We develop cleaning systems for vehicle cameras and need a mobile demonstrator that shows visitors a complete one at work.
It should read as a car body at about one third scale, with its working parts in view.

1. Two rigs a year. Middle price: sound work, no luxury.
2. One person rolls it through a 900 mm doorway and parks it on a flat floor. At most 1.8 m long and 850 mm high with everything extended, and 60 kg dry.
3. It carries 15 kg of liquid and test sensors inside, including at least 4 litres of washing liquid. Plain water will do.
4. It washes and dries six of our cameras: two at the nose, two on the windscreen looking across it, two at the tail. Nose and windscreen cameras measure 50 x 32 x 38 mm, with four M3 threads at 38 x 20 mm. Tail cameras are 34 mm square.
5. Nose cameras keep a free view of 120 x 70 degrees. Tail cameras keep 60 degrees free on every side of the lens's axis, except during a wash.
6. Four dummy side sensors, 40 x 40 mm across the face, are blown clean without liquid.
7. Every sensor is served once a minute throughout a demonstration: the cameras get water at 3 bar or more at the nozzle, then all sensors get air at 4 bar or more for at least 2 seconds.
8. Supply is 12 V and 400 W, from a 45 Ah starter battery with M6 terminals on a 40 A charger, both beside the rig. No mains or house air.
9. One stop control halts the motors and vents the stored air. Releasing it starts nothing.
10. A 7 inch touch display (VESA 75) tilts for standing visitors and folds down.
11. Indoor use, 15 to 30 °C. We change parts often, so everything must come apart again.
12. The maker is a prototype workshop with machining, sheet work, welding, printing and electronics assembly, and suppliers for castings, mouldings, extrusions, springs and catalogue parts.

## Design

**What the minute and the doorway demand**

1. **Weight.** I plan for 54 kg dry, so 69 kg loaded. On an uneven floor two diagonal castors may carry nearly all of it: 69 / 2 = 35 kg each. With the tank full and 10 kg of sensors over the front, one would bear 54 / 2 + 0.8 x 5 + 10 = 41 kg. The four 40 kg swivel castors with 40 mm wheels fall short of that and must give way to stronger ones; the front pair has brakes.

2. **Air.** Three air valves, each open for 3 s a minute at about 0.51 l/s, use 3 x 3 x 0.51 = 4.6 litres of free air. A charged tank for one hour would need 4.6 x 60 / 4.5 bar of usable pressure = 61 litres. That would take much of the deck's room, and nothing on site could refill it, so the rig gets a compressor.

**A car that opens again**

3. **Frame.** Sawn 30 x 30 slotted 6063-T6 profile, with 20 bought corner brackets. Half the loaded weight, 340 N, spread over the 1,385 mm between castors gives 340 x 1,385 / 8 = 59 N m. With a section modulus of about 2,500 mm³ that is 24 MPa, and the rail sags about 4.5 mm without help from the skin. The same section at 20 mm would sag five times as far. A cemented acrylic shell would save the frame, but could not be opened.

4. **Skin.** Clear 6 mm acrylic, laser cut. Flat panels still read as a car, and thermoforming would need moulds for two rigs a year. M5 screws pass 6.5 mm holes, which leaves 0.75 mm each way. Acrylic grows about 0.047 mm per metre and degree more than aluminium, so the outermost side screws, 0.73 m from the middle, allow 22 degrees of change. Panels join at tapped acrylic blocks, and so do the nose shelf and the front panel. The tank's locating ring is screwed to the deck's inserts. Cemented, shelf or ring would have to be changed together with its panel. Among the acrylic pieces only wings and ledges are cemented, to the sides.

5. **Deck.** One 480 mm wide acrylic sheet carries the machinery on four cross members. The widest clear span is 480 mm. All 15 kg at its middle give 150 x 480 / 4 = 18 N m, or about 6 MPa before the peaks at holes. As a freely supported strip it would sag 13 mm; at 4 mm thickness, 45 mm. Heavy test pieces therefore belong over the cross members.

**Making air from 12 volts**

6. **Two small cylinders.** Two 30 mm bores with 12 mm stroke at 3,000 rpm sweep 51 l/min. At 10 bar each piston pushes 707 N. At 26 mm from the bearing's centre this bends the 12 mm shaft to 108 MPa. A single cylinder of the same stroke and displacement would double both. The cranks stand half a turn apart on a bought double-shaft motor.

7. **Torque and bearings.** The compressor asks an estimated 185 W at most: 185 / 314 = 0.59 N m against 0.6 rated. An unloader valve vents the heads at rest, so the motor starts without load. The main 6001 bearings see about 707 x (1 + 26 / 118) = 860 N. The 698 rod bearings are the short-lived ones: with a rating near 2.2 kN and full load all the time, (2.2 / 0.707)³ = 30 million turns, or about 170 running hours. The real load is lower for most of each turn.

8. **Cranks without a puller.** Each C45 crank slides onto the shaft by hand. A set screw finds the flat and a pinch screw closes the slit, so no fitting force passes through the balls.

9. **Heat.** Air compressed to 10 bar leaves at about 293 K x 11^0.23 = 510 K, near 235 °C. Heads and finned barrels are aluminium, and a bought steel-braided PTFE hose leads to the store. An 80 °C cut-out sits on the bridge between the heads. Metal that hot would burn a hand put in through an open side window, so a guard of 1 mm aluminium covers heads, barrels, crossover pipe and the hose's hot end. Its vents are 4 mm wide. Its walls end 27 mm above the deck, where a slim hand could still reach under and up to the barrels, which start 54 mm above that edge. Before release, walls and shutter must come down to 8 mm above the deck. The hose needs a 16 mm slot, which would let a finger in, so a shutter closes it below the hose. The heat test must be run with the guard on, and must show that the guard itself can be touched, and so can the sleeved hose and the store's check valve, which lie outside it within reach of the rear side window. The intake filters draw from inside the guard: air at 34 °C there would leave at 307 K x 11^0.23 = 533 K, the hose's limit of 260 °C. The test must therefore measure the air at the hose too; if it is hotter, the intakes must be led out of the guard. The store's check valve bears only 200 °C; if the air arrives hotter, the hose must be longer.

10. **Store.** A turned aluminium store holds 0.26 litres. Twelve M5 screws share 10 bar on the 106.4 mm seal: 8.9 kN, or 740 N each. The compressor cuts in at 8 bar and then returns an estimated 0.4 l/s. A 3 s blast from there through the largest jets, at 0.55 l/s, ends near 8 - 3 x (0.55 - 0.4) / 0.26 = 6.3 bar, still above the regulator's 5.5. Three valves together would pull even a full store below 5.5 bar in about a second, so they open in turn, with pauses for the store to refill.

**Pressure kept for the jets**

11. **Water.** A bought diaphragm pump gives 4 l/min at 5.5 bar, and a bypass valve returns the surplus to the 5 litre tank. The liquid is plain water, because alcohol crazes acrylic.

12. **Valves.** Six solenoid valves sit in two milled manifolds. Each 1.6 mm orifice (2.0 mm²) feeds 0.50 to 0.77 mm² of jets, so most pressure drops at the jets. The coil pulls 8 N against about 2.4 N of spring at full lift and 5.5 bar on the 2.6 mm seat, 2.9 N.

**Reaching each lens without standing in front of it**

13. **Nose.** A combined water and air head stands below each camera. Its highest front corner lies 37 degrees below the lens's axis, outside the 35 degree half view. The shelf's screws have 0.75 mm of play each way. Raised and brought forward by that much, the corner would lie at 34.6 degrees, so the shelf is pushed down and back against the front panel before they are tightened. Camera and head have the same play in their own holes, which at worst leaves 36 degrees.

14. **Windscreen.** The heads stand on the screen. The air jets are 0.6 mm here, as they throw further.

15. **Tail.** A fixed washer that fires back at the lens would stand about 45 degrees from its axis. A pop-up nozzle with 20 mm stroke rests at 67 degrees. Water at 4.2 bar on the 14 mm bore pushes 65 N against 39 N of spring. The spring returns it with 20 N at home; seal drag is estimated at 8 to 18 N.

16. **Sides.** Four air jets have their outlets 6 mm above the dummy sensors' faces and blow 8 degrees down onto them.

**Display, leads and the stop**

17. **Display.** It tilts from 30 degrees back to folded forward. Two rubber washers are set for 2 N m of friction against 0.35 N m of weight.

18. **Supply.** The 40 A fuse bolts onto the battery's plus terminal, so no lead lies ahead of it. The compressor's 80 A start through 18 milliohms lowers the rail by 1.4 V, so the logic has a diode and a hold-up capacitor.

19. **Stop.** The button drops a self-holding relay. Motors stop, liquid and air valves shut, and the normally open dump valve vents the store. Only the separate reset button restores the rail, and the controller then waits for a start.

20. **Routing.** Fifty-five push-mount ties hold tubes and leads to the panels. No lead passes over the hot hose. Split grommets let the camera leads pass with their plugs on.

**Making two a year**

- Sawn: profiles and panel blocks. Slot nuts clamp anywhere, so the profiles need no drilling.
- Laser cut: acrylic panels, washers, reeds, gaskets and plates, all drawn flat. Valve plates are then drilled, reamed and ground.
- Milled or turned: compressor, store, manifolds, valve cores, jets, and the pop-ups' barrels, caps and rams. No casting of our own pays at this volume.
- Printed: PA12 covers, stands, dummy sensors and the store's bracket; resin for the heads, whose turning channels could only be drilled with extra openings to plug.
- Bent, coiled or etched: the compressor's crossover pipe and its guard, whose corners are then welded, the springs and the control board.
- Bought: motor, pump, coils, fittings, sensors, computer, castors.

**Assembly and service**

1. Bolt rails and cross members; fit castors, posts and stubs, with nuts already in the slots.
2. Build the compressor: bearings first, while both shaft ends are bare, then crankcases, cranks, pistons, cylinders and heads.
3. Screw the units to the deck's inserts from above. With hose and leads on the compressor, drop its guard behind the tie rods' four upper nuts, tighten them and turn the shutter under the hose. Then slide the deck in from the tail.
4. Fit store and tank, then sides, nose, tail, rear window, roof and windscreen, each with its equipment already on it.
5. Run tubes and leads, lay the loose bonnet on, fill, and aim the jets.

For service the bonnet lifts off, and every panel unscrews.

**Verdict on each need**

- Doorway 900 mm: met once the battery leads are laid in through the window; 794 mm over the side jets, 820 mm with both brake levers at their widest angle.
- Length and height: met; about 1,620 of 1,800 mm from the tube loop at the nose to the extended pop-ups, 762 of 850 mm at the display's highest.
- Car at one third scale, parts in view: 1,490 mm matches a 4.5 m car, and the skin is clear. Hood and guard hide pump and compressor; the buyer must say whether they may.
- Mass 60 kg: 54 kg estimated; to be weighed.
- Payload 15 kg: missed until stronger castors are fitted; about 6 MPa in the deck away from holes; peaks at the holes, sag and creep to be tested.
- Liquid: met, 5 litres against 4.
- Six cameras: each has its mount, water and air; the cleaning itself is to be tested.
- Camera views: met at nose (36 degrees against 35) and tail (67 against 60). The windscreen heads show in their cameras' lower view, and the near camera looks at the back of the far one. This stays open: unless the buyer can use such a view, heads and far camera must move.
- Side sensors without liquid: only air lines reach them; whether air alone cleans them is to be tested.
- Once a minute: about 11.5 s of compressor running, 19% against a 25% rating; to be tested.
- Nozzle pressure: estimated 3.8 bar water and 5.1 bar air; to be tested. Blast time 3 s by control.
- 400 W: 33 A x 12 V = 396 W with the air valves in turn. Not shown, as these are nominal running currents with almost no margin. They must be measured; above 400 W, the control must rest the compressor while the pump runs. The motors' starts draw more, from the battery.
- Stop and display: met by design; one button cuts both motors' relays and opens the dump valve, and the 7 inch display tilts from 30 degrees back to 90 forward.
- Temperature: the panels' play covers it, 22 degrees of change against 15; the compressor's heat under the closed roof is to be tested.
- Dismantling: met for frame, panels and the units on them; missed for glued and pressed pieces, such as a pop-up's ram and head, which are changed as one. Before release that head, the wings and the ledges must be screwed on. That takes a watertight joint within a head 13 mm wide, and fixings that leave the ledges flat under the bonnet; both are still to be worked out. The buyer must say whether the other pressed and glued pieces, such as pins, bearings and valve tips, may be changed together with the part that holds them.
- Price: not costed; to be worked out before release.
- Weak spots: the pop-up's return has only 2 N in hand at the worst drag, the motor runs at its rated torque, the rod bearings are short-lived, nothing catches the water that runs off, and the brake levers stand up to 49 mm outside the skin. Seal drag and motor torque must be measured, and if too high, cut by a looser ram seal and an air switch that opens earlier. The rod bearings need a larger size or a set change interval. Visitors could slip on that water or trip over the levers. Before release, trays within the 1.8 m length must catch the water in a spray test, and the brakes must stay set with their levers pulled off, as a foot can't reach a lever kept under the rails. Where the water lands, and so the trays' size, is still to be found, and so is a stronger castor of this height with such a brake. The model still lacks the trays, the stronger castors and these brakes, the compressor guard's walls and shutter still end too high, and its pop-up heads, wings and ledges aren't screwed on.

design.py (build123d, millimetres) builds the pieces and their assembly, and ends with product, the parts list, where each made piece names the folder of its shop programs. Its other words: bodies: what moves as one, the first standing still; joins: how the copies of a body hold; joints: a tree, each at 0 in the pose drawn; stops: copies that meet at the end of a range; loops: pins that close a linkage; rolls: how it runs on the floor; springs: their two ends; cables: drawn only; order: each copy with the way it comes from, and how far; show: about six seconds of the product at work; along: threaded on before the wire is fixed; carries: the load of its use; yearly: how many are made in a year; spec: the ratings, loads, sizes and flows of such a product; drives: what moves each axis; tools: tool points with their payload. Part 1 of 4:

FILE: design.py
"""Sensor cleaning demonstrator: a clear car body on a slotted frame, with its air and washer systems."""

import math
from collections import defaultdict

from build123d import *


# Frame
PROFILE, PROFILE_R, CORE_D = 30, 1.5, 6.8
SLOT_W, SLOT_LIP, SLOT_ROOM, SLOT_KNEE, SLOT_DEPTH, NUT_FOOT = 8.2, 2.2, 16.5, 5, 9, 7.6  # 3030 slot 8
FRAME_L, FRAME_W, FLOOR_GAP = 1490, 710, 55
HALF = PROFILE / 2
SIDE_Y, RAIL_Y, INNER_Y = FRAME_W / 2, FRAME_W / 2 - HALF, FRAME_W / 2 - PROFILE
RAIL_Z, BASE_TOP = FLOOR_GAP + HALF, FLOOR_GAP + PROFILE
CROSS_X = (HALF, 510, 965, FRAME_L - HALF)
FRONT_POST_X, BONNET_POST_X, MIDDLE_POST_X, REAR_POST_X = HALF, 210, 860, 1390
FRONT_POST_TOP, BONNET_POST_TOP, ROOF_Z, REAR_POST_TOP = 285, 330, 600, 400
REAR_BEAM_Z, STUB_L = 340, 240
BRACKET_LEG, BRACKET_W, BRACKET_T, BRACKET_HOLE = 35, 28, 4.5, 19
CASTOR_X, WHEEL_D, WHEEL_W, TRAIL = (55, 1440), 40, 18, 16
TREAD_W = 84  # the brake's cross tread stands 21 out from the skin when the castor trails

# Skin, as (x, z) corners of the side
SHEET = 6
SKIN_Y, SKIRT_Z = SIDE_Y + SHEET, 52
NOSE, COWL, BROW, ROOF_END, TAIL = (0, 299), (327, 383), (558, ROOF_Z), (1280, ROOF_Z), (FRAME_L, 378)
ROOF_OVERHANG, FRONT_TOP = 20, 297
ARCH_X, ARCH_R = (415, 1137), 130
FRONT_WINDOW = [(415, 275), (815, 275), (815, 513), (590, 513), (415, 365)]
REAR_WINDOW = [(915, 275), (1325, 275), (1325, 440), (1255, 513), (915, 513)]
TIE_D = 5
TIE_ROWS = [((48, 128), (0, 25), 6), ((322, 300), (0, 25), 3), ((376, 275), (0, 25), 4), *[((x, 94), (0, 20), 9) for x in (610, 716, 822)],
            *[((x, 193), (0, 25), 3) for x in (1236, 1291)], ((1349, 143), (0, 25), 13), ((1462, 120), (0, 25), 10),
            ((404, 398), (22, 20), 8), ((1289, 538), (22, -21), 6), *[((x, 544), (0, 20), 2) for x in (708, 814, 922, 1030, 1140)]]  # first hole, step, count
SIDE_SCREWS = [(FRONT_POST_X, 130), (FRONT_POST_X, 240), (BONNET_POST_X, 240), (MIDDLE_POST_X, 130), (MIDDLE_POST_X, 280), (MIDDLE_POST_X, 475),
               (REAR_POST_X, 190), (REAR_POST_X, 370), (40, RAIL_Z), (610, RAIL_Z), (945, RAIL_Z), (1290, RAIL_Z), (1470, RAIL_Z)]
FRONT_SCREWS = [(s * y, z) for s in (-1, 1) for y, z in ((170, RAIL_Z), (RAIL_Y, 110), (RAIL_Y, 260))]
TAIL_SCREWS = [(s * 250, RAIL_Z) for s in (-1, 1)]
ROOF_SCREWS = [(MIDDLE_POST_X, s * y) for s in (-1, 1) for y in (120, 290)]
PANEL_HOLE = 6.5  # oversize for M5, so that the sheet can move
LID_FRONT, LID_REAR, LID_GAP = 220, 352, 0.5
LEDGE_FRONT, LEDGE_BEARING, LEDGE_LAP = 4, 25, 20  # under the bonnet and under the wing
RIB_X, RIB_H, RIB_Y, RIB_SCREW_Z = 326, 36, 348, -20  # an upright rib carries the bonnet's rear edge
PANEL_BLOCK, PANEL_BLOCK_L, PANEL_BLOCK_HOLE, PANEL_BLOCK_THREAD = 25, 16, 17, (5, 0.8, 10.5, 13)  # clear blocks join the panels
SCREEN_BLOCK_S, ROOF_BLOCK_X, BACKLIGHT_BLOCK_S, TAIL_BLOCK_Z = (50, 285), (575, 1262), (35, 270), 260
SHELF_D, SHELF_Y, SHELF_Z, SHELF_BLOCK_Y = 72, 328, 203, (-290, 0, 290)
DECK_W, DECK_TOP = 480, BASE_TOP + SHEET
DECK_SCREWS = [(x, s * 220) for x in CROSS_X for s in (-1, 1)]
INSERT_D = 5  # heat-set M4 inserts, so that every unit unscrews from above

# Sensor stations
CAMERA, LENS_H = (50, 32, 38), 4
CAMERA_HOLES, SPACER_L = (38, 20), 10
NOSE_CAMERA_Y, NOSE_CAMERA_Z, NOSE_HEAD_X, HEAD_POST_L = 250, 268, -71, 38  # the head stays 37 degrees below the lens's axis
SCREEN_CAMERA_S, SCREEN_CAMERA_Y = 245, (-188, 215)
SCREEN_HEADS = [(222, -115), (186, 335)]  # up the slope, across
HEAD, HEAD_PORT_X, HEAD_SCREW_X, HEAD_POST = (14, 20, 14), -1, -3, (8, 4)
HEAD_JET_X, HEAD_JET_Y, HEAD_JET_Z, HEAD_JET_MOUTH = 4, 4.5, 6.5, (2, 2.4)  # mouth: size, its floor's distance from the gallery
# The jets are the narrowest section of each line: 0.77 mm2 for water and 0.50 or 0.57 mm2 for air behind a valve of 2 mm2. They get 3.8 and 5.1 bar.
LIQUID_JET_D, AIR_JET_D, SCREEN_AIR_JET_D = 0.7, 0.4, 0.6  # an air valve feeds four small jets, or the windscreen's two that throw further
CUBE, CUBE_DEPTH, CUBE_X, CUBE_Z, CUBE_SCREW = 40, 26, (618, 1200), 598, (11, -10)
JET_AT, JET_D, JET_CROWN, JET_THREAD, JET_SHANK = [(590, 563), (1228, 563)], 11, 4, (8, 1), 12
JET_DIP, JET_MOUTH, JET_OVERRUN = 8, (1.5, 4), 1  # degrees toward the skin; the mouth's size and its floor's distance from the axis; the bore past the jet
SIDE_JET_Z, TAIL_JET_Z, TAIL_JET_THROW = CUBE_DEPTH + 6, 8, 36  # each meets the middle of its cube's face or of its lens
TUBE_HOLE, NOSE_TUBE_HOLES, SCREEN_TUBE_HOLES = 20, [(s * 195, 255) for s in (-1, 1)], [(270, -310), (285, -70), (275, 100)]
CAMERA_LEAD_HOLE, DISPLAY_LEAD_D = TUBE_HOLE, 30  # they pass a FAKRA plug (10 x 13) and a screw-locked USB-C plug (21 x 8); the grommets are split
TAIL_CAMERA, TAIL_CAMERA_Y, TAIL_CAMERA_Z, TAIL_CAMERA_SCREW = 34, 335, 347, 12

# Pop-up nozzles
POPUP_Z, POPUP_STROKE, POPUP_BORE, POPUP_DEPTH, POPUP_L, POPUP_D = 305, 20, 14, 56, 66, 22
POPUP_THREAD, POPUP_CAP_IN, POPUP_VENT_Z, RAM_D, RAM_PISTON, FINGER_AT = 16, 6, -14, 8, 8, 17
RAM_TIP, RAM_GROOVE = SHEET + 10, (11.2, 2.2, 3)  # groove: root, width, from the piston's back; the greased ring is squeezed an eighth
POPUP_JET_D, POPUP_JET_Z = 0.6, RAM_TIP + 5.5  # the jet holds back 4.2 bar, 65 N on the ram against 39 N of spring (20 N at home)
POPUP_SPRING = dict(wire=1.2, outer=13, active_coils=12, free_length=64, fitted_length=POPUP_DEPTH - RAM_PISTON - POPUP_CAP_IN)

# Display
DISPLAY, DISPLAY_XY, DISPLAY_YAW, DISPLAY_LEAN = (14, 178, 110), (728, 138), 24, 22
DISPLAY_BACK, DISPLAY_FOLD = 30, 90  # degrees from upright at the two stops
PIVOT_H, DISPLAY_RISE, ARM_T, KNUCKLE_W, CHEEK_T, FOOT_T = 32, 11, 10, 26, 4, 6
FRICTION_WASHER, FRICTION_GAP = (14, 5.3, 1), 0.85  # the lock nut sets the squeeze: 2 N m against 0.35 of weight
VESA = 75  # VESA 75, M4
FOOT_SCREWS, DISPLAY_LEAD_HOLE = [(8, s * 32) for s in (-1, 1)], (615, 255)  # 45 clear of the folded display

# Tank and pump
TANK, TANK_R, TANK_WALL, TANK_XY = (200, 180, 195), 55, 2, (315, 22)
TANK_FOOT_R, TANK_RING_INSET, TANK_RING_W = 24, 7.5, 14  # the ring keeps the full tank from sliding
TANK_RING_SCREWS = [(s * (TANK[0] / 2 - TANK_RING_INSET + TANK_RING_W / 2), 0) for s in (-1, 1)] + [(0, s * (TANK[1] / 2 - TANK_RING_INSET + TANK_RING_W / 2)) for s in (-1, 1)]
TANK_PANEL, TANK_PANEL_Z = (84, 120, 4), 105  # the recess in each broad wall: width, height, depth
PUMP_XY, PUMP_YAW, PUMP_AXIS_H = (597, 85), 12, 42
HOOD, HOOD_R, HOOD_NOSE, HOOD_WALL = (140, 150, 135), 40, (78, 125, 78), 2.5
HOOD_VENT, HOOD_VENT_XY = (34, 16), (30, 15)
PUMP_FEET = [(s * 36, y) for s in (-1, 1) for y in (-33, 20)]
HOOD_SCREWS = [(-50, -84), (50, -84), (0, 84)]
PUMP_PORT_X, PUMP_PORT_Y, MAIN_TUBE, COLLET_D = 52, 36, 10, 17  # push-in ports for 10 x 7 tube
SWITCH_X, SWITCH_INSET, SWITCH_SCREW_X, SWITCH_FOOT_D, SWITCH_FOOT_H = 565, 14, 14, 50, 28
SWITCH_FLAT, SWITCH_PORT_Z = 23, 13

# Valve blocks
VALVE_PITCH, MANIFOLD_W, MANIFOLD_T, MANIFOLD_ENDS = 26, 30, 24, (-39, 45)
BLOCK_AT = {"air": (138, 172), "liquid": (300, 232)}  # x of the coil face, z of the middle valve
VALVE_THREAD, VALVE_THREAD_L, CHAMBER_DEPTH, SEAT_DEPTH, SEAT_D, ORIFICE = 14, 6, 11, 10, 2.6, 1.6
SEAL_POCKET, GALLERY, GALLERY_D, MANIFOLD_SCREW_Z = (18, 1.15), (7, -10.5), 6.5, -17
GUIDE_BORE, GUIDE_D, GUIDE_END, FLANGE_D, FLANGE_T, FLANGE_FLATS, COIL_L, STUD_L = 8, 10, 14, 21, 3, 19, 24, 10
GUIDE_NECK = (8.8, 4)  # a thin wall round the gap, so that the flux crosses the gap and not the tube; the coil's nut takes 1 N m at most
COIL_TOP, YOKE_T = FLANGE_T + COIL_L, 1.5
GUIDE_SHOULDER = COIL_TOP - YOKE_T - 0.4
VALVE_LIFT, TIP_D, TIP_T, TIP_PROUD, SPRING_WELL = 0.7, 5, 2.5, 0.5, (4.2, 10)
VALVE_SPRING = dict(wire=0.45, outer=4, active_coils=10, free_length=13, fitted_length=SPRING_WELL[1] + VALVE_LIFT)
G18, G14 = (9.728, 0.907), (13.157, 1.337)  # ISO 228 G1/8 and G1/4: diameter, pitch

# Compressor: x along its shaft, from a cylinder's axis outward
COMPRESSOR_XY, COMPRESSOR_YAW, CYLINDER_X = (893, -8), 42, 85
THROW, ROD_L, ROD_T, BORE, SLEEVE_D = 6, 52, 6, 30, 34  # 51 l/min swept; 185 W at most
CASE_X, CASE_W, CASE_Z, CHAMBER_D, CHAMBER_X, SPIGOT_L = (-30, 26), 66, (-33, 34), 46, -19, 3
CAN_D, CAN_BORE, SHAFT_D, SHAFT_END = 64, 58, 12, -9
CAN_PIN, CAN_PIN_PCD, CAN_PIN_ANGLE = (3, 8), 62, 45  # a pin in a notch clocks each crankcase on the can; its angle counts from straight down
TIE_RODS = [(s * 27, t * 26) for s in (-1, 1) for t in (-1, 1)]
HEAD_SCREWS = [(s * 20, t * 20) for s in (-1, 1) for t in (-1, 1)]
BARREL_W, BARREL_H, SLEEVE_SINK, FIN_GROOVE, FIN_PITCH, FIN_COUNT = 52, 40, 2, (3, 5), 6, 5
BARREL_SEAL = (38, 1.15)
BARREL_BORE = SLEEVE_D - 0.05  # the sleeve is shrunk in, which seals it and carries its heat out
CRANK_X, CRANK_PIN_D, CRANK_SHOULDER, COUNTERWEIGHT_R, CRANK_W, CRANK_NOSE_Y, SET_SCREW_X = (-18, -4), 7.99, 11, 21, 24, 3, -12
CRANK_PIN_Z, CRANK_WASHER, CRANK_PIN_THREAD = (-3, 2.8), (11, 4.3, 2), (4, 0.7, 7, 9)  # h6, for a 698 bearing that a screw clamps
CRANK_BORE, CRANK_HUB_D = SHAFT_D + 0.02, 16.5  # F7 on the bought shaft: slid on by hand until its hub meets the main bearing's inner ring, then clamped
CRANK_SLIT, PINCH_Y, PINCH_SEAT, PINCH_HEAD_D, PINCH_KEY_D = 1.5, -10.5, 6, 9, 6  # an M5 screw shuts the slit; its key comes through the crankcase's top
MAIN_BEARING_X, MAIN_SHIM = (-30, -22), 0.5  # a 6001 bearing; a shim at one end locates the shaft, and a wave spring at the other holds it there
MAIN_SEAT, MAIN_SHOULDER, LEAD_IN = (28.01, MAIN_BEARING_X[1] + MAIN_SHIM - CASE_X[0] + SPIGOT_L), 24, 0.4  # H7
BIG_END, SMALL_END = (24, 19.03), (14, 8)  # outside, bore: F7 for the bonded 698 bearing, H7 for the bush
PISTON_Z, RING_Z, RING_ROOT, RING_BORE, PISTON_SLOT, WRIST_PIN = (-10, 15.4), (9.5, 12.5), 25, 27.5, (8, 20, 18), (6, 24)  # the crown stops 0.6 under the valve plate
PISTON_D, BAND_Z, BAND_W, BAND_ROOT, BAND_T = 29.4, (-8, 4), 4, 26.9, 1.5  # two PTFE bands take the side thrust, 0.2 MPa; no metal touches the sleeve
PIN_PAD = (5.8, 2.5)  # keeps the wrist pin off the sleeve
REED_T, PLATE_T, GASKET_T, CYLINDER_HEAD_H, BRIDGE_T, COVER_T = 0.15, 2.8, 0.5, 18, 4, 6
REED_L, REED_W, REED_LIFT, REED_STOP_T = 13, 8, 0.5, 1.5  # 300 MPa at the root, at full lift
REED_PIN, REED_PIN_BACK, REED_TAIL_W, REED_HOLES, REED_CLAMP_D = (2, 6), 4.5, 4.4, (3.2, 2.1), 6  # a pin behind the screw keeps the leaf within 2 degrees
REED_PIN_HOLE = REED_PIN[0] - 0.02  # reamed tight: only the press holds the pin against the air
CROWN_RECESS, CROWN_PIN_RECESS = (7.5, 2.2), (7.5, 0.6)  # room for the intake reed's screw, clamp and pin, whichever way round the piston goes in
INTAKE_X, EXHAUST_X, PORT_Y, PORT_D = 5.5, -8, 7.5, 5  # the intake reed stays 1.3 from the sleeve at its worst skew
HEAD_ROOM, HEAD_ROOM_X, SIDE_PORT_Z = (13, 26, 10), 8.5, 8
VALVE_PORTS, REED_SCREWS, REED_PINS = ([(INTAKE_X, y), (EXHAUST_X, -y)] for y in (PORT_Y, PORT_Y - REED_L, PORT_Y - REED_L - REED_PIN_BACK))
COVER_GROOVE, COVER_GROOVE_PITCH, BREATHER = (4, 2), 8, (0, -16)
PIPE_D, PIPE_WALL, PIPE_R, PIPE_RISE = 8, 1, 20, 36
FOOT_BAR, FOOT_SCREW_Y, MOUNT_Y, MOUNT_H = (24, 102, 4), 14, 42, 10
GUARD_T, GUARD_W, GUARD_Z, GUARD_END_Z, GUARD_VENT, GUARD_PITCH = 1, 134, (-20, 148), 12, 4, 12  # its ends stop above the covers' breathers
SHUTTER, SHUTTER_AT = ((-36, 6), (-48, 47)), (98, 30)  # it closes the hose's slot, which would pass a finger

# Air store
STORE_XY, STORE_Z, STORE_D, STORE_BASE_H, STORE_CAP_H = (1242, -205), 328, 134, 30, 32
STORE_SHOULDER, STORE_TOP_D, STORE_PCD, STORE_SCREWS, STORE_SCREW_SEAT = 12, 84, 118, 12, 15
STORE_BORE, STORE_FLOOR, STORE_SPIGOT, STORE_SEAL, STORE_DOME = 100, 10, 5, (106.4, 1.9), (88, 14)
STEM_D, STEM_NECK, STEM_TIP, STEM_L, STEM_PORT_Z = 50, 32, 24, 62, -19
STEM_FLATS, STEM_COLLAR = 46, 8  # the fittings seal on the flats, and a spanner takes them
STEM_THREAD, STEM_BORE, STEM_SEAL = (30, 1.5), (18, 44), (35.4, 1.5)
SHELF_W, SHELF_WALL, SHELF_DROP, SHELF_SCREW_Y = 150, 7, 80, 45

# Electrics and air preparation on the deck
BOARD, BOARD_HOLES, BOARD_Z = (140, 90, 1.6), (130, 80), 10
BOX, BOX_WALL, BOX_XY, LID_T = (164, 100, 32), 2.5, (1075, -95), 3
PLUG_MOUTH_Y, PLUG_WINDOW, USB_WINDOW, WINDOW_TOP = 46, 124, 18, 26  # the sockets face out through a window in each long wall
PLUGS = {"power": (-53, 1), "stop": (-37, 1), "compressor": (-13, 1), "pump": (9, 1), "line sensor": (34, 1), "computer": (51, 1),
         "air valves": (-49, -1), "liquid valves": (-25, -1), "dump": (-3, -1), "level": (32, -1), "store sensor": (50, -1)}  # x, row
BOX_LEADS = {"power": ("power", 0, 4.5), "stop": ("stop", 0, 5), "unloader": ("compressor", -7.5, 3), "cut-out": ("compressor", -2.5, 3), "air switch": ("compressor", 2.5, 3),
             "relay 1": ("compressor", 7.5, 3), "relay 2": ("pump", -2.5, 3), "pump switch": ("pump", 2.5, 3), "line sensor": ("line sensor", 0, 3), "computer": ("computer", 0, 3),
             "air valves": ("air valves", 0, 4), "liquid valves": ("liquid valves", 0, 5), "dump plus": ("dump", -1, 2), "dump minus": ("dump", 1, 2),
             "level minus": ("level", -1, 2), "level plus": ("level", 1, 2), "store sensor": ("store sensor", 0, 3)}  # socket, shift along x, diameter
LEAD_CLAMP, LEAD_CLAMP_Y, LEAD_CLAMP_Z, LEAD_CLAMP_SCREWS, LEAD_GRIP = (138, 12, 4), 72, 16.5, (-63, 21, 63), 0.85  # a bar squeezes each lead to 0.85 of its size in a groove
COMPUTER, COMPUTER_XY, COMPUTER_EAR, COMPUTER_PITCH = (130, 70, 36), (1105, 195), 72, 14
COMPUTER_SOCKETS = ["near nose", "far nose", "far screen", "display", "far tail", "near tail", "near screen", "power", "board"]
AIR_TEE = (20, 34)  # across, long
FUSE_BOX_XY, RELAY_XY, REGULATOR_XY = (1190, 40), [(1075, 40), (1075, 110)], (1320, 100)
MASTER, MASTER_AT, MASTER_NECK = (48, 30, 16), (1125, 218), 12  # the master switch's toggle stands out through the near side
MAIN_FUSE, MAIN_FUSE_XY, BATTERY_LUG_XY, BATTERY_EYE = (30, 13, 9), (1098, -452), (1078, -506), (12, 6.4, 1.2)  # eyes for the battery's M6 terminal bolts
STOP_XY, RESET_XY, STOP_THREAD, RESET_THREAD = (808, 312), (768, 312), 22, 16  # on the roof, beside the display
GRIP_AT, GRIP_PITCH, GRIP_SCREW = (1142, 256), 34, 29
SILL_Z, SILL_GUARD = REAR_WINDOW[0][1], (100, 5, 1)  # edging under the battery leads: length, leg, wall

# Push-mount ties, as place on the panel
SMALL, MEDIUM, LARGE = 6, 9, 11
TIE_HEAD, TIE_BAND, TIE_BARB, TEE_TIE = (8, 8, 3), (4, 1), (5.8, 3), 10
TIES = {
    "Near side": {"pillar foot": (376, 350, 45, MEDIUM), "pillar top": (514, 498, 45, MEDIUM), "air lead rear": (716, 254, 165, SMALL), "air lead front": (376, 300, 190, SMALL),
                  "level side": (716, 234, 250, SMALL), "liquid lead rear": (716, 154, 170, SMALL), "liquid lead front": (610, 194, 180, SMALL),
                  "coupler": (610, 214, 0, LARGE), "valve plug": (420, 235, 0, LARGE), "level plug": (530, 130, -15, LARGE),
                  "lower hank": (1000, 242, 180, MEDIUM), "near post": (895, 400, 90, SMALL), "upper hank": (708, 564, 180, MEDIUM),
                  "near jets": (708, 544, 0, MEDIUM), "near jet tube": (1030, 544, 0, SMALL)},
    "Far side": {"far post low": (895, 220, 90, LARGE), "far post high": (895, 430, 90, LARGE), "far wing": (255, 240, 95, SMALL),
                 "far jets": (708, 544, 0, MEDIUM), "far jet tube": (1030, 544, 0, SMALL)},
    "Deck": {"near 1": (310, -228, 0, LARGE), "near 2": (620, -228, 0, LARGE), "near 3": (1010, -228, 0, LARGE), "near 4": (1205, -228, 0, LARGE),
             "far 1": (400, 195, 180, SMALL), "far 2": (790, 205, 190, MEDIUM), "far 3": (920, 225, 190, MEDIUM), "air split": (196, -228, 0, MEDIUM),
             "liquid main": (470, -100, 270, SMALL), "nose coax": (730, -80, 270, SMALL), "level deck": (240, -130, 150, SMALL),
             "aisle": (1032, 70, 90, MEDIUM), "corner": (1005, 135, 140, MEDIUM), "compressor": (868, 92, 222, SMALL), "pump leads": (865, 145, 215, MEDIUM),
             "signals": (1124, 95, 90, SMALL), "feed": (1206, -90, 90, MEDIUM), "air switch": (1310, 10, 40, SMALL), "store sensor": (1300, -175, 0, SMALL),
             "rear far": (1390, 190, 320, MEDIUM), "rear middle": (1440, -40, 260, SMALL), "rear near": (1350, -215, 215, SMALL)},
    "Roof": {"screen air": (640, -10, 90, MEDIUM), "screen liquid": (665, -160, 90, MEDIUM), "jets": (730, -230, 90, MEDIUM), "jet tube": (730, 60, 90, SMALL),
             "display": (720, 255, 180, SMALL), "far coax": (670, 150, 210, SMALL)},
    "Front panel": {"nose air": (-110, 215, 0, MEDIUM), "nose liquid": (-80, 245, 0, MEDIUM)},
    "Tail panel": {"pop-ups": (10, 250, 0, MEDIUM), "tail air": (-40, 320, 0, MEDIUM), "tail middle": (40, 130, 180, SMALL), "near tail": (-280, 210, 90, SMALL), "far tail": (280, 210, 90, SMALL)},
}

LOW = (Align.CENTER, Align.CENTER, Align.MIN)
X, Y, Z = Vector(1, 0, 0), Vector(0, 1, 0), Vector(0, 0, 1)
SIDES = (-1, 1)  # near, far


def block(x, y, z, mode=Mode.ADD):
    """A box between two values on each axis."""
    with Locations((sum(x) / 2, sum(y) / 2, sum(z) / 2)):
        Box(abs(x[1] - x[0]), abs(y[1] - y[0]), abs(z[1] - z[0]), mode=mode)


def boss(at, along, d, length, mode=Mode.ADD):
    with Locations(Plane(at, z_dir=along)):
        Cylinder(d / 2, length, align=LOW, mode=mode)


def hole(at, along, d, depth):
    boss(at, along, d, depth, Mode.SUBTRACT)


def lead_in(at, along, d):
    with Locations(Plane(at, z_dir=along)):
        Cone(d / 2 + LEAD_IN, d / 2, LEAD_IN, align=LOW, mode=Mode.SUBTRACT)


def tapped(at, along, d, pitch, depth, drilled):
    """A thread at its major diameter, with the tap drill's hole under it."""
    hole(at, along, d, depth)
    hole(at, along, tap_drill(d, pitch), drilled)


def tap_drill(d, pitch):
    return round(d - pitch, 1)


def turned(profile, mode=Mode.ADD, plane=Plane.XZ):
    """Revolves (radius, height) corners about the plane's upright axis."""
    with BuildSketch(plane) as section:
        Polygon(*profile, align=None)
    revolve(section.sketch, Axis(plane.origin, plane.y_dir), mode=mode)


def hexagon(flats, z0, z1):
    with BuildSketch(Plane.XY.offset(z0)) as section:
        RegularPolygon(flats / 2, 6, major_radius=False)
    extrude(section.sketch, z1 - z0)


def holes(points, d):
    with Locations(*points):
        Circle(d / 2, mode=Mode.SUBTRACT)


def corners(w, h):
    return [(s * w / 2, t * h / 2) for s in SIDES for t in SIDES]


def ring_of(d, count, start=0):
    return [(d / 2 * math.cos(a), d / 2 * math.sin(a)) for a in (math.radians(start + 360 * k / count) for k in range(count))]


def spot(origin, up=Z, right=None):
    """A place whose z axis points along up."""
    return Location(Plane(origin, x_dir=right, z_dir=up))


def point(place, *offset):
    return (place * Pos(*offset)).position


def way(place, axis=Z):
    return point(place, *axis) - place.position


def slope(low, high):
    """The place of a sheet that lies on the sides' edges, with x from one corner to the next."""
    along = Vector(high[0] - low[0], 0, high[1] - low[1]).normalized()
    return spot((low[0], 0, low[1]), along.cross(Y), along)


BONNET_L, SCREEN_L, BACKLIGHT_L = math.dist(NOSE, COWL) - 3.5, math.dist(COWL, BROW) - 0.5, math.dist(ROOF_END, TAIL)
AT_BONNET, AT_SCREEN, AT_BACKLIGHT = slope(NOSE, COWL), slope(COWL, BROW), slope(ROOF_END, TAIL)
AT_ROOF, AT_TAIL = Pos(0, 0, ROOF_Z), spot((FRAME_L, 0, 0), X, -Z)
AT_RIB = AT_BONNET * spot((RIB_X + SHEET, 0, 0), -X, Z)
PANEL_BLOCKS = {"windscreen": (AT_SCREEN, SCREEN_BLOCK_S), "roof": (AT_ROOF, ROOF_BLOCK_X), "rear window": (AT_BACKLIGHT, BACKLIGHT_BLOCK_S),
                "tail": (AT_TAIL, [-TAIL_BLOCK_Z]), "rib": (AT_RIB, [RIB_SCREW_Z])}  # the panel's inner face, and places along its x
BLOCK_SCREWS = {name: [(x, s * (SIDE_Y - PANEL_BLOCK_HOLE)) for x in along for s in SIDES] for name, (_, along) in PANEL_BLOCKS.items()}
SIDE_BLOCK_SCREWS = [(at.X, at.Z) for at in (point(face, x, 0, -PANEL_BLOCK_HOLE) for face, along in PANEL_BLOCKS.values() for x in along)]
AT_DISPLAY = Pos(*DISPLAY_XY, ROOF_Z + SHEET) * Rot(0, 0, DISPLAY_YAW)
NOSE_AIM = (HEAD_SCREW_X - NOSE_HEAD_X - SHEET - SPACER_L - CAMERA[2] - LENS_H, 0, NOSE_CAMERA_Z - SHELF_Z - HEAD_POST_L)
SCREEN_LENSES = [(SCREEN_CAMERA_S, y + CAMERA[2] / 2 + LENS_H) for y in SCREEN_CAMERA_Y]
NEAR_AIM, FAR_AIM = [(math.dist(head, lens) + HEAD_SCREW_X, 0, SPACER_L + CAMERA[1] / 2) for head, lens in zip(SCREEN_HEADS, SCREEN_LENSES)]
POPUP_AIM = Vector(0, TAIL_CAMERA_Z - POPUP_Z, SHEET + 3 - POPUP_STROKE - POPUP_JET_Z).normalized()
AT_ARM = AT_DISPLAY * Pos(0, 0, PIVOT_H) * Rot(0, DISPLAY_LEAN, 0)
AT_PUMP = Pos(*PUMP_XY, DECK_TOP) * Rot(0, 0, PUMP_YAW)
AT_COMPRESSOR = Pos(*COMPRESSOR_XY, DECK_TOP + MOUNT_H + FOOT_BAR[2] - CASE_Z[0]) * Rot(0, 0, COMPRESSOR_YAW)
AT_ENDS = [AT_COMPRESSOR * Rot(0, 0, turn) * Pos(CYLINDER_X, 0, 0) for turn in (180, 0)]
AT_STORE, AT_BOX, AT_COMPUTER = Pos(*STORE_XY, STORE_Z), Pos(*BOX_XY, DECK_TOP), Pos(*COMPUTER_XY, DECK_TOP)
AT_BLOCKS = {name: spot((x, -SIDE_Y + MANIFOLD_W / 2, z), -X, Z) for name, (x, z) in BLOCK_AT.items()}
VALVE_X = (-VALVE_PITCH, 0, VALVE_PITCH)
BARREL_TOP = CASE_Z[1] + BARREL_H
HEAD_Z = BARREL_TOP + PLATE_T + GASKET_T
HEAD_TOP = HEAD_Z + CYLINDER_HEAD_H
PIN_Z = math.sqrt(ROD_L ** 2 - THROW ** 2)
BOX_SCREWS, LID_SCREWS = [(s * (BOX[0] / 2 + 7), 0) for s in SIDES], corners(BOX[0] - 10, BOX[1] - 10)
FUSE_BOX_EAR, RELAY_EAR, REGULATOR_EAR, MASTER_SCREW = 50, 24, (14, 27), 18


# Frame

def profile_outline():
    """The 30 x 30 section with four 8 mm slots, as (x, y) or (x, y, corner radius)."""
    floor = SLOT_ROOM / 2 - (SLOT_DEPTH - SLOT_KNEE)
    flank = [(HALF, SLOT_W / 2), (HALF - SLOT_LIP, SLOT_W / 2), (HALF - SLOT_LIP, SLOT_ROOM / 2), (HALF - SLOT_KNEE, SLOT_ROOM / 2), (HALF - SLOT_DEPTH, floor)]
    side, outline = [(x, -y) for x, y in flank] + flank[::-1] + [(HALF, HALF, PROFILE_R)], []
    for _ in range(4):
        outline += side
        side = [(-y, x, *r) for x, y, *r in side]
    return outline


def slotted_profile(length):
    with BuildPart() as profile:
        with BuildSketch() as section:
            Polygon(*[corner[:2] for corner in profile_outline()], align=None)
            fillet([v for v in section.vertices() if min(abs(v.X), abs(v.Y)) > HALF - 0.1], PROFILE_R)
            Circle(CORE_D / 2, mode=Mode.SUBTRACT)
        extrude(amount=length)
    return profile.part


def make_long_rail():
    return slotted_profile(FRAME_L)


def make_cross_member():
    return slotted_profile(2 * INNER_Y)


def make_front_post():
    return slotted_profile(FRONT_POST_TOP - BASE_TOP)


def make_bonnet_post():
    return slotted_profile(BONNET_POST_TOP - BASE_TOP)


def make_middle_post():
    return slotted_profile(ROOF_Z - BASE_TOP)


def make_rear_post():
    return slotted_profile(REAR_POST_TOP - BASE_TOP)


def make_roof_stub():
    return slotted_profile(STUB_L)


def make_corner_bracket():
    with BuildPart() as bracket:
        with BuildSketch(Plane.XZ):
            Polygon((0, 0), (BRACKET_LEG, 0), (BRACKET_LEG, BRACKET_T), (BRACKET_T, BRACKET_LEG), (0, BRACKET_LEG), align=None)
        extrude(amount=BRACKET_W / 2, both=True)
        block((BRACKET_T, BRACKET_LEG), (3 - BRACKET_W / 2, BRACKET_W / 2 - 3), (BRACKET_T, BRACKET_LEG), Mode.SUBTRACT)
        hole((BRACKET_HOLE, 0, 0), Z, 6.6, BRACKET_T)
        hole((0, 0, BRACKET_HOLE), X, 6.6, BRACKET_T)
    return bracket.part


def make_slot_nut(d):
    """Its origin lies on the profile's face, x along the slot."""
    with BuildPart() as nut:
        with BuildSketch(Plane.YZ):
            Polygon((-7.9, -SLOT_LIP), (-7.9, -SLOT_KNEE), (-5.3, -NUT_FOOT), (5.3, -NUT_FOOT), (7.9, -SLOT_KNEE), (7.9, -SLOT_LIP), align=None)
        extrude(amount=7, both=True)
        hole((0, 0, 0), -Z, d, SLOT_DEPTH)
    return nut.part


def make_castor_race():
    with BuildPart() as race:
        turned([(0, 41), (7, 41), (7, 42.9), (4, 42.9), (4, 46), (18, 46), (19, 48), (17, 51), (11, 52), (11, FLOOR_GAP), (4, FLOOR_GAP), (4, FLOOR_GAP + 8), (0, FLOOR_GAP + 8)])
    return race.part


def make_castor_fork(braked=False):
    inner = WHEEL_W / 2 + 0.5
    with BuildPart() as fork:
        boss((0, 0, 43), Z, 36, 2.95)
        for s in SIDES:
            with BuildSketch(Plane.XZ.offset(s * inner)):
                Polygon((-13, 44), (TRAIL - 6, 16), (TRAIL, 13), (TRAIL + 6, 16), (TRAIL + 6, 34), (13, 44), align=None)
            extrude(amount=s * 2)
        boss((TRAIL, -inner - 3.5, WHEEL_D / 2), Y, 6, 2 * inner + 7)
        if braked:
            with BuildSketch(Plane.XZ):
                Polygon((14, 43), (34, 41), (54, 33), (56, 37), (35, 45.5), (14, 45.5), align=None)
            extrude(amount=inner + 2, both=True)
            with BuildSketch(Plane.XZ):
                Polygon((39, 39), (54, 33), (56, 37), (41, 43), align=None)
            extrude(amount=TREAD_W / 2, both=True)
        hole((0, 0, 42), Z, 8.1, 5)
    return fork.part


def make_castor_wheel():
    with BuildPart() as wheel:
        Cylinder(WHEEL_D / 2, WHEEL_W)
        fillet(wheel.edges().filter_by(GeomType.CIRCLE), 3)
        Hole(3.05)
    return wheel.part


# Skin

def tie_holes(panel):
    return {tie[:2] for tie in TIES[panel].values()}


def side_panel(near):
    rows = {(x + k * dx, z + k * dz) for (x, z), (dx, dz), count in TIE_ROWS for k in range(count)}
    with BuildPart() as side:
        with BuildSketch():
            Polygon((0, SKIRT_Z), (FRAME_L, SKIRT_Z), TAIL, ROOF_END, BROW, COWL, NOSE, align=None)
            holes([(x, SKIRT_Z) for x in ARCH_X], 2 * ARCH_R)
            for window in (FRONT_WINDOW, REAR_WINDOW):
                with BuildSketch(mode=Mode.SUBTRACT) as opening:
                    Polygon(*window, align=None)
                    fillet(opening.vertices(), 4)
            holes(sorted(rows | tie_holes("Near side" if near else "Far side")), TIE_D)
            holes(SIDE_SCREWS + SIDE_BLOCK_SCREWS, PANEL_HOLE)
            holes([(x + s * CUBE_SCREW[0], CUBE_Z + CUBE_SCREW[1]) for x in CUBE_X for s in SIDES], 4.5)
            holes(JET_AT, JET_THREAD[0] + 0.4)
            if near:
                holes([(x - MANIFOLD_SCREW_Z, z + s * VALVE_PITCH) for x, z in BLOCK_AT.values() for s in SIDES], 4.5)
                holes([(MASTER_AT[0] + s * MASTER_SCREW, MASTER_AT[1]) for s in SIDES], 4.5)
                holes([MASTER_AT], MASTER_NECK + 0.5)
                holes([(GRIP_AT[0] + s * GRIP_SCREW, GRIP_AT[1]) for s in SIDES], 4.5)
        extrude(amount=SHEET)
    return side.part


def make_near_side():
    return side_panel(near=True)


def make_far_side():
    return side_panel(near=False)


def make_front_panel():
    with BuildPart() as panel:
        with BuildSketch():
            with Locations((0, (SKIRT_Z + FRONT_TOP) / 2)):
                Rectangle(2 * SKIN_Y, FRONT_TOP - SKIRT_Z)
            holes(FRONT_SCREWS, PANEL_HOLE)
            holes([(s * NOSE_CAMERA_Y + u, NOSE_CAMERA_Z + v) for s in SIDES for u, v in corners(*CAMERA_HOLES)], 4.5)
            holes(NOSE_TUBE_HOLES, TUBE_HOLE)
            holes([(s * NOSE_CAMERA_Y, NOSE_CAMERA_Z) for s in SIDES], CAMERA_LEAD_HOLE)
            holes(tie_holes("Front panel"), TIE_D)
            holes([(y, SHELF_Z - SHEET - PANEL_BLOCK_HOLE) for y in SHELF_BLOCK_Y], PANEL_HOLE)
        extrude(amount=SHEET)
    return panel.part


def make_tail_panel():
    with BuildPart() as panel:
        with BuildSketch():
            with Locations((0, (SKIRT_Z + TAIL[1] - 1) / 2)):
                Rectangle(2 * SKIN_Y, TAIL[1] - 1 - SKIRT_Z)
            holes(TAIL_SCREWS + [(y, -x) for x, y in BLOCK_SCREWS["tail"]], PANEL_HOLE)
            for s in SIDES:
                holes([(s * TAIL_CAMERA_Y, TAIL_CAMERA_Z)], 15)
                holes([(s * TAIL_CAMERA_Y + t * TAIL_CAMERA_SCREW, TAIL_CAMERA_Z + t * TAIL_CAMERA_SCREW) for t in SIDES], 4.5)
                holes([(s * TAIL_CAMERA_Y, POPUP_Z)], POPUP_THREAD + 0.4)
                holes([(s * TAIL_CAMERA_Y, POPUP_Z - FINGER_AT)], 4.6)
                holes([(s * (TAIL_CAMERA_Y - TAIL_JET_THROW), TAIL_CAMERA_Z)], JET_THREAD[0] + 0.4)
            holes(tie_holes("Tail panel"), TIE_D)
        extrude(amount=SHEET)
    return panel.part


def make_bonnet():
    with BuildPart() as bonnet:
        with BuildSketch():
            Polygon((-SHEET, -LID_FRONT), (BONNET_L, -LID_REAR), (BONNET_L, LID_REAR), (-SHEET, LID_FRONT), align=None)
        extrude(amount=SHEET)
    return bonnet.part


def make_wing():
    with BuildPart() as wing:
        with BuildSketch():
            Polygon((-SHEET, LID_FRONT + LID_GAP), (BONNET_L, LID_REAR + LID_GAP), (BONNET_L, SKIN_Y), (-SHEET, SKIN_Y), align=None)
        extrude(amount=SHEET)
    return wing.part


def make_ledge():
    """It lies under the seam of bonnet and wing, from the nose to the rib, and butts on the side."""
    widening, rear = (LID_REAR - LID_FRONT) / (BONNET_L + SHEET), RIB_X - LID_GAP
    seam = lambda x: LID_FRONT + widening * (x + SHEET)
    butt = (SIDE_Y - LEDGE_LAP - LID_FRONT) / widening - SHEET
    with BuildPart() as ledge:
        with BuildSketch():
            Polygon((LEDGE_FRONT, seam(LEDGE_FRONT) - LEDGE_BEARING), (rear, seam(rear) - LEDGE_BEARING), (rear, SIDE_Y), (butt, SIDE_Y), (LEDGE_FRONT, seam(LEDGE_FRONT) + LEDGE_LAP), align=None)
        extrude(amount=SHEET)
    return ledge.part


def make_cowl_rib():
    with BuildPart() as rib:
        with BuildSketch():
            RectangleRounded(RIB_H, 2 * RIB_Y, 2, align=(Align.MAX, Align.CENTER))
            holes(BLOCK_SCREWS["rib"], PANEL_HOLE)
        extrude(amount=SHEET)
    return rib.part


def make_panel_block():
    """z along the corner that it joins; the panels lie on its faces x = 0 and y = 0."""
    with BuildPart() as corner:
        block((0, PANEL_BLOCK), (0, PANEL_BLOCK), (0, PANEL_BLOCK_L))
        tapped((PANEL_BLOCK_HOLE, 0, PANEL_BLOCK_L / 2), Y, *PANEL_BLOCK_THREAD)
        tapped((0, PANEL_BLOCK_HOLE, PANEL_BLOCK_L / 2), X, *PANEL_BLOCK_THREAD)
    return corner.part


def make_windscreen():
    with BuildPart() as screen:
        with BuildSketch():
            Rectangle(SCREEN_L, 2 * SKIN_Y, align=(Align.MIN, Align.CENTER))
            holes([(SCREEN_CAMERA_S + u, y + v) for y in SCREEN_CAMERA_Y for u, v in corners(*CAMERA_HOLES)], 4.5)
            holes(SCREEN_HEADS, 4.5)
            holes(BLOCK_SCREWS["windscreen"], PANEL_HOLE)
            holes(SCREEN_TUBE_HOLES, TUBE_HOLE)
        extrude(amount=SHEET)
    return screen.part


def make_roof():
    with BuildPart() as roof:
        with BuildSketch():
            with Locations((BROW[0], 0)):
                Rectangle(ROOF_END[0] + ROOF_OVERHANG - BROW[0], 2 * SKIN_Y, align=(Align.MIN, Align.CENTER))
            holes(ROOF_SCREWS + BLOCK_SCREWS["roof"], PANEL_HOLE)
            holes([STOP_XY], STOP_THREAD + 0.5)
            holes([RESET_XY], RESET_THREAD + 0.5)
            holes([tuple(point(AT_DISPLAY, *at, 0))[:2] for at in FOOT_SCREWS], 4.5)
            holes([DISPLAY_LEAD_HOLE], DISPLAY_LEAD_D)
            holes(tie_holes("Roof"), TIE_D)
        extrude(amount=SHEET)
    return roof.part


def make_rear_window():
    with BuildPart() as window:
        with BuildSketch():
            with Locations((SHEET + 1, 0)):
                Rectangle(BACKLIGHT_L - SHEET - 1, 2 * SKIN_Y, align=(Align.MIN, Align.CENTER))
            holes(BLOCK_SCREWS["rear window"], PANEL_HOLE)
        extrude(amount=SHEET)
    return window.part


def make_nose_shelf():
    with BuildPart() as shelf:
        with BuildSketch():
            with Locations((-SHEET, 0)):
                Rectangle(SHELF_D, 2 * SHELF_Y, align=(Align.MAX, Align.CENTER))
            holes([(NOSE_HEAD_X, s * NOSE_CAMERA_Y) for s in SIDES], 4.5)
            holes([(-SHEET - PANEL_BLOCK_HOLE, y) for y in SHELF_BLOCK_Y], PANEL_HOLE)
        extrude(amount=SHEET)
    return shelf.part


MOUNTS = [point(end, 0, s * MOUNT_Y, 0) for end in AT_ENDS for s in SIDES]
DECK_HOLES = {
    "compressor": [(at.X, at.Y) for at in MOUNTS],
    "pump": [tuple(point(AT_PUMP, *at, 0))[:2] for at in PUMP_FEET],
    "hood": [tuple(point(AT_PUMP, *at, 0))[:2] for at in HOOD_SCREWS],
    "box": [(BOX_XY[0] + x, BOX_XY[1] + y) for x, y in BOX_SCREWS],
    "fuses": [(FUSE_BOX_XY[0] + s * FUSE_BOX_EAR, FUSE_BOX_XY[1]) for s in SIDES],
    "relays": [(x + RELAY_EAR, y) for x, y in RELAY_XY],
    "regulator": [(REGULATOR_XY[0] + s * REGULATOR_EAR[0], REGULATOR_XY[1] + s * REGULATOR_EAR[1]) for s in SIDES],
    "computer": [(COMPUTER_XY[0] + s * COMPUTER_EAR, COMPUTER_XY[1]) for s in SIDES],
    "ring": [(TANK_XY[0] + x, TANK_XY[1] + y) for x, y in TANK_RING_SCREWS],
}


def make_deck():
    with BuildPart() as deck:
        with BuildSketch():
            with Locations((FRAME_L / 2, 0)):
                RectangleRounded(FRAME_L - 2, DECK_W, 4)
            holes(DECK_SCREWS, PANEL_HOLE)
            holes([at for group in DECK_HOLES.values() for at in group], INSERT_D)
            holes(tie_holes("Deck"), TIE_D)
        extrude(amount=SHEET)
    return deck.part


# Sensor stations

def make_nose_camera():
    """It looks along z from its back."""
    with BuildPart() as camera:
        Box(*CAMERA, align=LOW)
        fillet(camera.edges().filter_by(Axis.Z), 3)
        chamfer(camera.edges().group_by(Axis.Z)[-1], 2)
        turned([(0, CAMERA[2]), (10, CAMERA[2]), (10, CAMERA[2] + 2), (7, CAMERA[2] + 2), (4, CAMERA[2] + 3.4), (0, CAMERA[2] + LENS_H)])
        for x, y in corners(*CAMERA_HOLES):
            hole((x, y, 0), Z, 3, 8)
    return camera.part


def make_screen_camera():
    """It stands on z = 0 and looks along y; its round plug points the other way."""
    width, height, length = CAMERA
    with BuildPart() as camera:
        Box(width, length, height, align=LOW)
        fillet(camera.edges().filter_by(Axis.Y), 3)
        boss((0, length / 2, height / 2), Y, 20, 2)
        boss((0, length / 2, height / 2), Y, 13, LENS_H)
        boss((0, -length / 2, height / 2), -Y, 18, 14)
        boss((0, -length / 2 - 14, height / 2), -Y, 25, 24)
        boss((0, -length / 2 - 38, height / 2), -Y, 11, 8)
        for x, y in corners(*CAMERA_HOLES):
            hole((x, y, 0), Z, 3, 8)
    return camera.part


def make_tail_camera():
    with BuildPart() as camera:
        block((-TAIL_CAMERA / 2, TAIL_CAMERA / 2), (-TAIL_CAMERA / 2, TAIL_CAMERA / 2), (-30, 0))
        fillet(camera.edges().filter_by(Axis.Z), 2)
        turned([(0, 0), (7, 0), (7, SHEET + 1), (4, SHEET + 2.4), (0, SHEET + 3)])
        for s in SIDES:
            hole((s * TAIL_CAMERA_SCREW, s * TAIL_CAMERA_SCREW, 0), -Z, 3, 8)
    return camera.part


def make_ring(outside, bore, height):
    """Washers, spacers, bushes and bearing rings."""
    with BuildPart() as ring:
        Cylinder(outside / 2, height, align=LOW)
        hole((0, 0, 0), Z, bore, height)
    return ring.part


def make_head_post():
    return make_ring(*HEAD_POST, HEAD_POST_L)


def cleaning_head(lens, air_d):
    """Liquid and air each leave their own gallery by a fine jet, aimed at the lens. The check valves lie at its sides, under the camera's view."""
    length, width, height = HEAD
    mouth, floor = HEAD_JET_MOUTH
    with BuildPart() as head:
        Box(*HEAD, align=LOW)
        chamfer(head.edges().group_by(Axis.Z)[-1].sort_by(Axis.X)[-1], 3)
        fillet(head.edges().filter_by(Axis.Z).group_by(Axis.X)[0], 2)
        for s in SIDES:
            hole((HEAD_PORT_X, s * width / 2, HEAD_JET_Z), -s * Y, 5.1, 4.2)
            hole((HEAD_PORT_X, s * width / 2, HEAD_JET_Z), -s * Y, 2.4, width / 2 - HEAD_JET_Y + 1.1)
            hole((HEAD_PORT_X, s * HEAD_JET_Y, HEAD_JET_Z), X, 2, HEAD_JET_X - HEAD_PORT_X + 0.8)
            start = Vector(HEAD_JET_X, s * HEAD_JET_Y, HEAD_JET_Z)
            aim = (Vector(lens) - start).normalized()
            hole(start, aim, air_d if s > 0 else LIQUID_JET_D, length)
            hole(start + aim * floor, aim, mouth, length)
        hole((HEAD_SCREW_X, 0, 0), Z, 3.3, 8)
        block((-length / 2, HEAD_SCREW_X + 3.4), (-2.85, 2.85), (2, 4.7), Mode.SUBTRACT)  # for a captive M3 nut
    return head.part


def make_nose_head():
    return cleaning_head(NOSE_AIM, AIR_JET_D)


def make_near_head():
    return cleaning_head(NEAR_AIM, SCREEN_AIR_JET_D)


def make_far_head():
    return cleaning_head(FAR_AIM, SCREEN_AIR_JET_D)


def make_check_valve():
    with BuildPart() as valve:
        turned([(1, -4), (2.5, -4), (2.5, 0), (4, 0), (4, 12), (3.4, 12), (3.4, 15), (1, 15)])
    return valve.part


def make_sensor_cube():
    with BuildPart() as cube:
        Box(CUBE, CUBE, CUBE_DEPTH, align=LOW)
        fillet(cube.edges().filter_by(Axis.Z) + cube.edges().group_by(Axis.Z)[-1], 1)
        block((2.5 - CUBE / 2, CUBE / 2 - 2.5), (CUBE_SCREW[1] + 5, CUBE / 2 - 2.5), (0, CUBE_DEPTH - 2.5), Mode.SUBTRACT)
        for s in SIDES:
            hole((s * CUBE_SCREW[0], CUBE_SCREW[1], 0), Z, 2.3, 10)
    return cube.part


JET_AIM = X.rotate(Axis.Y, JET_DIP)


def bulkhead_jet(height):
    """It blows along x from that height, and down onto the face beside it; it is aimed before its nut is tightened."""
    r, thread, top, (mouth, floor) = JET_D / 2, JET_THREAD[0] / 2, height + JET_CROWN, JET_MOUTH
    with BuildPart() as jet:
        turned([(0, top), (r - 1.5, top), (r, top - 1.5), (r, 0), (thread, 0), (thread, 0.6 - JET_SHANK), (thread - 0.6, -JET_SHANK), (0, -JET_SHANK)])
        tapped((0, 0, -JET_SHANK), Z, 5, 0.8, 6, JET_SHANK + height + JET_OVERRUN)
        hole(Z * height, JET_AIM, AIR_JET_D, JET_D)
        hole(Z * height + JET_AIM * floor, JET_AIM, mouth, JET_D)
    return jet.part


def make_air_jet():
    return bulkhead_jet(SIDE_JET_Z)


def make_tail_jet():
    return bulkhead_jet(TAIL_JET_Z)

# Pop-up nozzle: z points out of the tail, from the panel's inner face

def make_popup_barrel():
    r, bore, thread = POPUP_D / 2, POPUP_BORE / 2, POPUP_THREAD / 2
    with BuildPart() as barrel:
        turned([(thread, 0), (r - 0.5, 0), (r, -0.5), (r, 1 - POPUP_L), (r - 1, -POPUP_L), (2.5, -POPUP_L), (2.5, 6 - POPUP_L), (2.1, 6 - POPUP_L),
                (2.1, -POPUP_DEPTH), (bore, -POPUP_DEPTH), (bore, -11), (thread - 0.5, -10), (thread - 0.5, -7), (thread, -7)])
        hole((0, 0, POPUP_VENT_Z), X, 1.5, r)
    return barrel.part


def make_popup_cap():
    thread, bore = POPUP_THREAD / 2, RAM_D / 2
    with BuildPart() as cap:
        turned([(bore, -POPUP_CAP_IN), (thread - 0.6, -POPUP_CAP_IN), (thread, 0.6 - POPUP_CAP_IN), (thread, SHEET), (POPUP_D / 2, SHEET),
                (POPUP_D / 2, SHEET + 2.5), (POPUP_D / 2 - 0.5, SHEET + 3), (bore, SHEET + 3)])
    return cap.part


def make_popup_ram():
    back, piston, stem = -POPUP_DEPTH, POPUP_BORE / 2 - 0.05, RAM_D / 2 - 0.05
    root, width, start = RAM_GROOVE
    shoulder = -POPUP_CAP_IN - POPUP_STROKE
    with BuildPart() as ram:
        turned([(1.5, back), (piston - 0.5, back), (piston, back + 0.5), (piston, back + start), (root / 2, back + start), (root / 2, back + start + width),
                (piston, back + start + width), (piston, back + RAM_PISTON), (5, back + RAM_PISTON), (5, shoulder), (stem, shoulder), (stem, RAM_TIP - 0.4), (stem - 0.4, RAM_TIP), (1.5, RAM_TIP)])
    return ram.part


def make_popup_head():
    """At full stroke its jet points back at the lens; the finger runs in the panel and keeps the aim."""
    base = RAM_TIP - 6
    with BuildPart() as head:
        with BuildSketch(Plane.XY.offset(base)):
            Circle(6.5)
            with Locations((0, -FINGER_AT / 2)):
                SlotCenterToCenter(FINGER_AT, 7, rotation=90)
        extrude(amount=14)
        boss((0, -FINGER_AT, base), -Z, 4, POPUP_STROKE + base)
        hole((0, 0, base), Z, RAM_D + 0.1, 6)
        hole((0, 0, base), Z, 3, POPUP_JET_Z + 0.5 - base)
        hole((0, 0, POPUP_JET_Z), POPUP_AIM, POPUP_JET_D, 10)
    return head.part


def make_spring(wire, outer, fitted_length, **_):
    return make_ring(outer, outer - 2 * wire, fitted_length)


def make_popup_spring():
    return make_spring(**POPUP_SPRING)


# Display

VESA_HOLES = [(y, DISPLAY_RISE + DISPLAY[2] / 2 + z) for y, z in corners(VESA, VESA)]
CHEEK_Y = KNUCKLE_W / 2 + FRICTION_GAP


def make_display():
    depth, width, height = DISPLAY
    back = -ARM_T / 2 - SHEET
    with BuildPart() as display:
        block((back - depth, back), (-width / 2, width / 2), (DISPLAY_RISE, DISPLAY_RISE + height))
        fillet(display.edges().filter_by(Axis.X), 4)
        block((back - depth, back - depth + 1), (10 - width / 2, width / 2 - 10), (DISPLAY_RISE + 14, DISPLAY_RISE + height - 8), Mode.SUBTRACT)
        for y, z in VESA_HOLES:
            hole((back, y, z), -X, 4, 8)
    return display.part


def make_display_glass():
    depth, width, height = DISPLAY
    face = -ARM_T / 2 - SHEET - depth
    with BuildPart() as glass:
        block((face + 0.4, face + 1), (10 - width / 2, width / 2 - 10), (DISPLAY_RISE + 14, DISPLAY_RISE + height - 8))
    return glass.part


def make_display_plate():
    with BuildPart() as plate:
        with BuildSketch():
            with Locations((0, DISPLAY_RISE + DISPLAY[2] / 2 + 1)):
                RectangleRounded(DISPLAY[1] + 12, DISPLAY[2] + 2, 4)
            holes(VESA_HOLES, 4.5)
        extrude(amount=SHEET)
    return plate.part


def make_display_arm():
    middle = DISPLAY_RISE + DISPLAY[2] / 2
    with BuildPart() as arm:
        with BuildSketch(Plane.YZ):
            with Locations((0, middle)):
                RectangleRounded(VESA + 14, VESA + 14, 6)
                RectangleRounded(VESA - 20, VESA - 20, 6, mode=Mode.SUBTRACT)
            with Locations((0, -17)):
                Rectangle(KNUCKLE_W, middle - 15, align=(Align.CENTER, Align.MIN))
            holes(VESA_HOLES, 4.5)
        extrude(amount=ARM_T / 2, both=True)
        boss((0, -KNUCKLE_W / 2, 0), Y, 14, KNUCKLE_W)
        hole((0, -KNUCKLE_W / 2, 0), Y, 5.3, KNUCKLE_W)
        for y, z in VESA_HOLES:
            hole((ARM_T / 2, y, z), -X, 8.5, 2)
    return arm.part


def make_display_foot():
    """The wedge between the cheeks stops the arm leaning back, and its tail when folded."""
    lean, t = math.radians(DISPLAY_BACK), ARM_T / 2
    back_stop = [(r * math.sin(lean) + t * math.cos(lean), PIVOT_H + r * math.cos(lean) - t * math.sin(lean)) for r in (19, 10)]
    with BuildPart() as foot:
        with BuildSketch():
            with Locations((6, 0)):
                RectangleRounded(52, 84, 10)
            holes(FOOT_SCREWS, 4.5)
        extrude(amount=FOOT_T)
        for s in SIDES:
            with BuildSketch(Plane.XZ.offset(s * CHEEK_Y)):
                Polygon((-9, FOOT_T), (28, FOOT_T), (24, PIVOT_H + t), (21, back_stop[0][1]), back_stop[0], (-3, PIVOT_H + 8), (-9, PIVOT_H + 4), align=None)
                holes([(0, PIVOT_H)], 5.3)
            extrude(amount=s * CHEEK_T)
        with BuildSketch(Plane.XZ):
            Polygon((back_stop[1][0], PIVOT_H + t), (24, PIVOT_H + t), (21, back_stop[0][1]), *back_stop, align=None)
        extrude(amount=CHEEK_Y, both=True)
    return foot.part


def make_friction_washer():
    return make_ring(*FRICTION_WASHER)


# Tank and pump

def make_tank_ring():
    with BuildPart() as ring:
        with BuildSketch():
            for inset, mode in ((TANK_RING_INSET - TANK_RING_W, Mode.ADD), (TANK_RING_INSET, Mode.SUBTRACT)):
                RectangleRounded(TANK[0] - 2 * inset, TANK[1] - 2 * inset, TANK_R - inset, mode=mode)
            holes(TANK_RING_SCREWS, 4.5)
        extrude(amount=SHEET)
    return ring.part


def make_tank():
    length, width, height = TANK
    with BuildPart() as tank:
        for inset, mode in ((0, Mode.ADD), (TANK_WALL, Mode.SUBTRACT)):
            with BuildPart(mode=mode) as shell:
                with BuildSketch(Plane.XY.offset(inset)):
                    RectangleRounded(length - 2 * inset, width - 2 * inset, TANK_R - inset)
                extrude(amount=height)
                fillet(shell.edges().group_by(Axis.Z)[0], TANK_FOOT_R - inset)
                for s in SIDES:
                    with BuildSketch(Plane.XZ.offset(s * width / 2)), Locations((0, TANK_PANEL_Z)):
                        RectangleRounded(TANK_PANEL[0] + 2 * inset, TANK_PANEL[1] + 2 * inset, 20 + inset)
                    extrude(amount=-s * (TANK_PANEL[2] + inset), mode=Mode.SUBTRACT)
        hole((-length / 2 - 1, 0, height - 25), X, 8.5, 5)
    return tank.part


def make_level_probe():
    """A bulkhead probe, above the water line, that reaches down the tank's front wall."""
    with BuildPart() as probe:
        boss((0, 0, -7), Z, 8, 7 + TANK_WALL)
        block((-12, 12), (-7, 7), (TANK_WALL, TANK_WALL + 9))
        boss((0, 0, TANK_WALL + 5), X, 3, 140)
    return probe.part
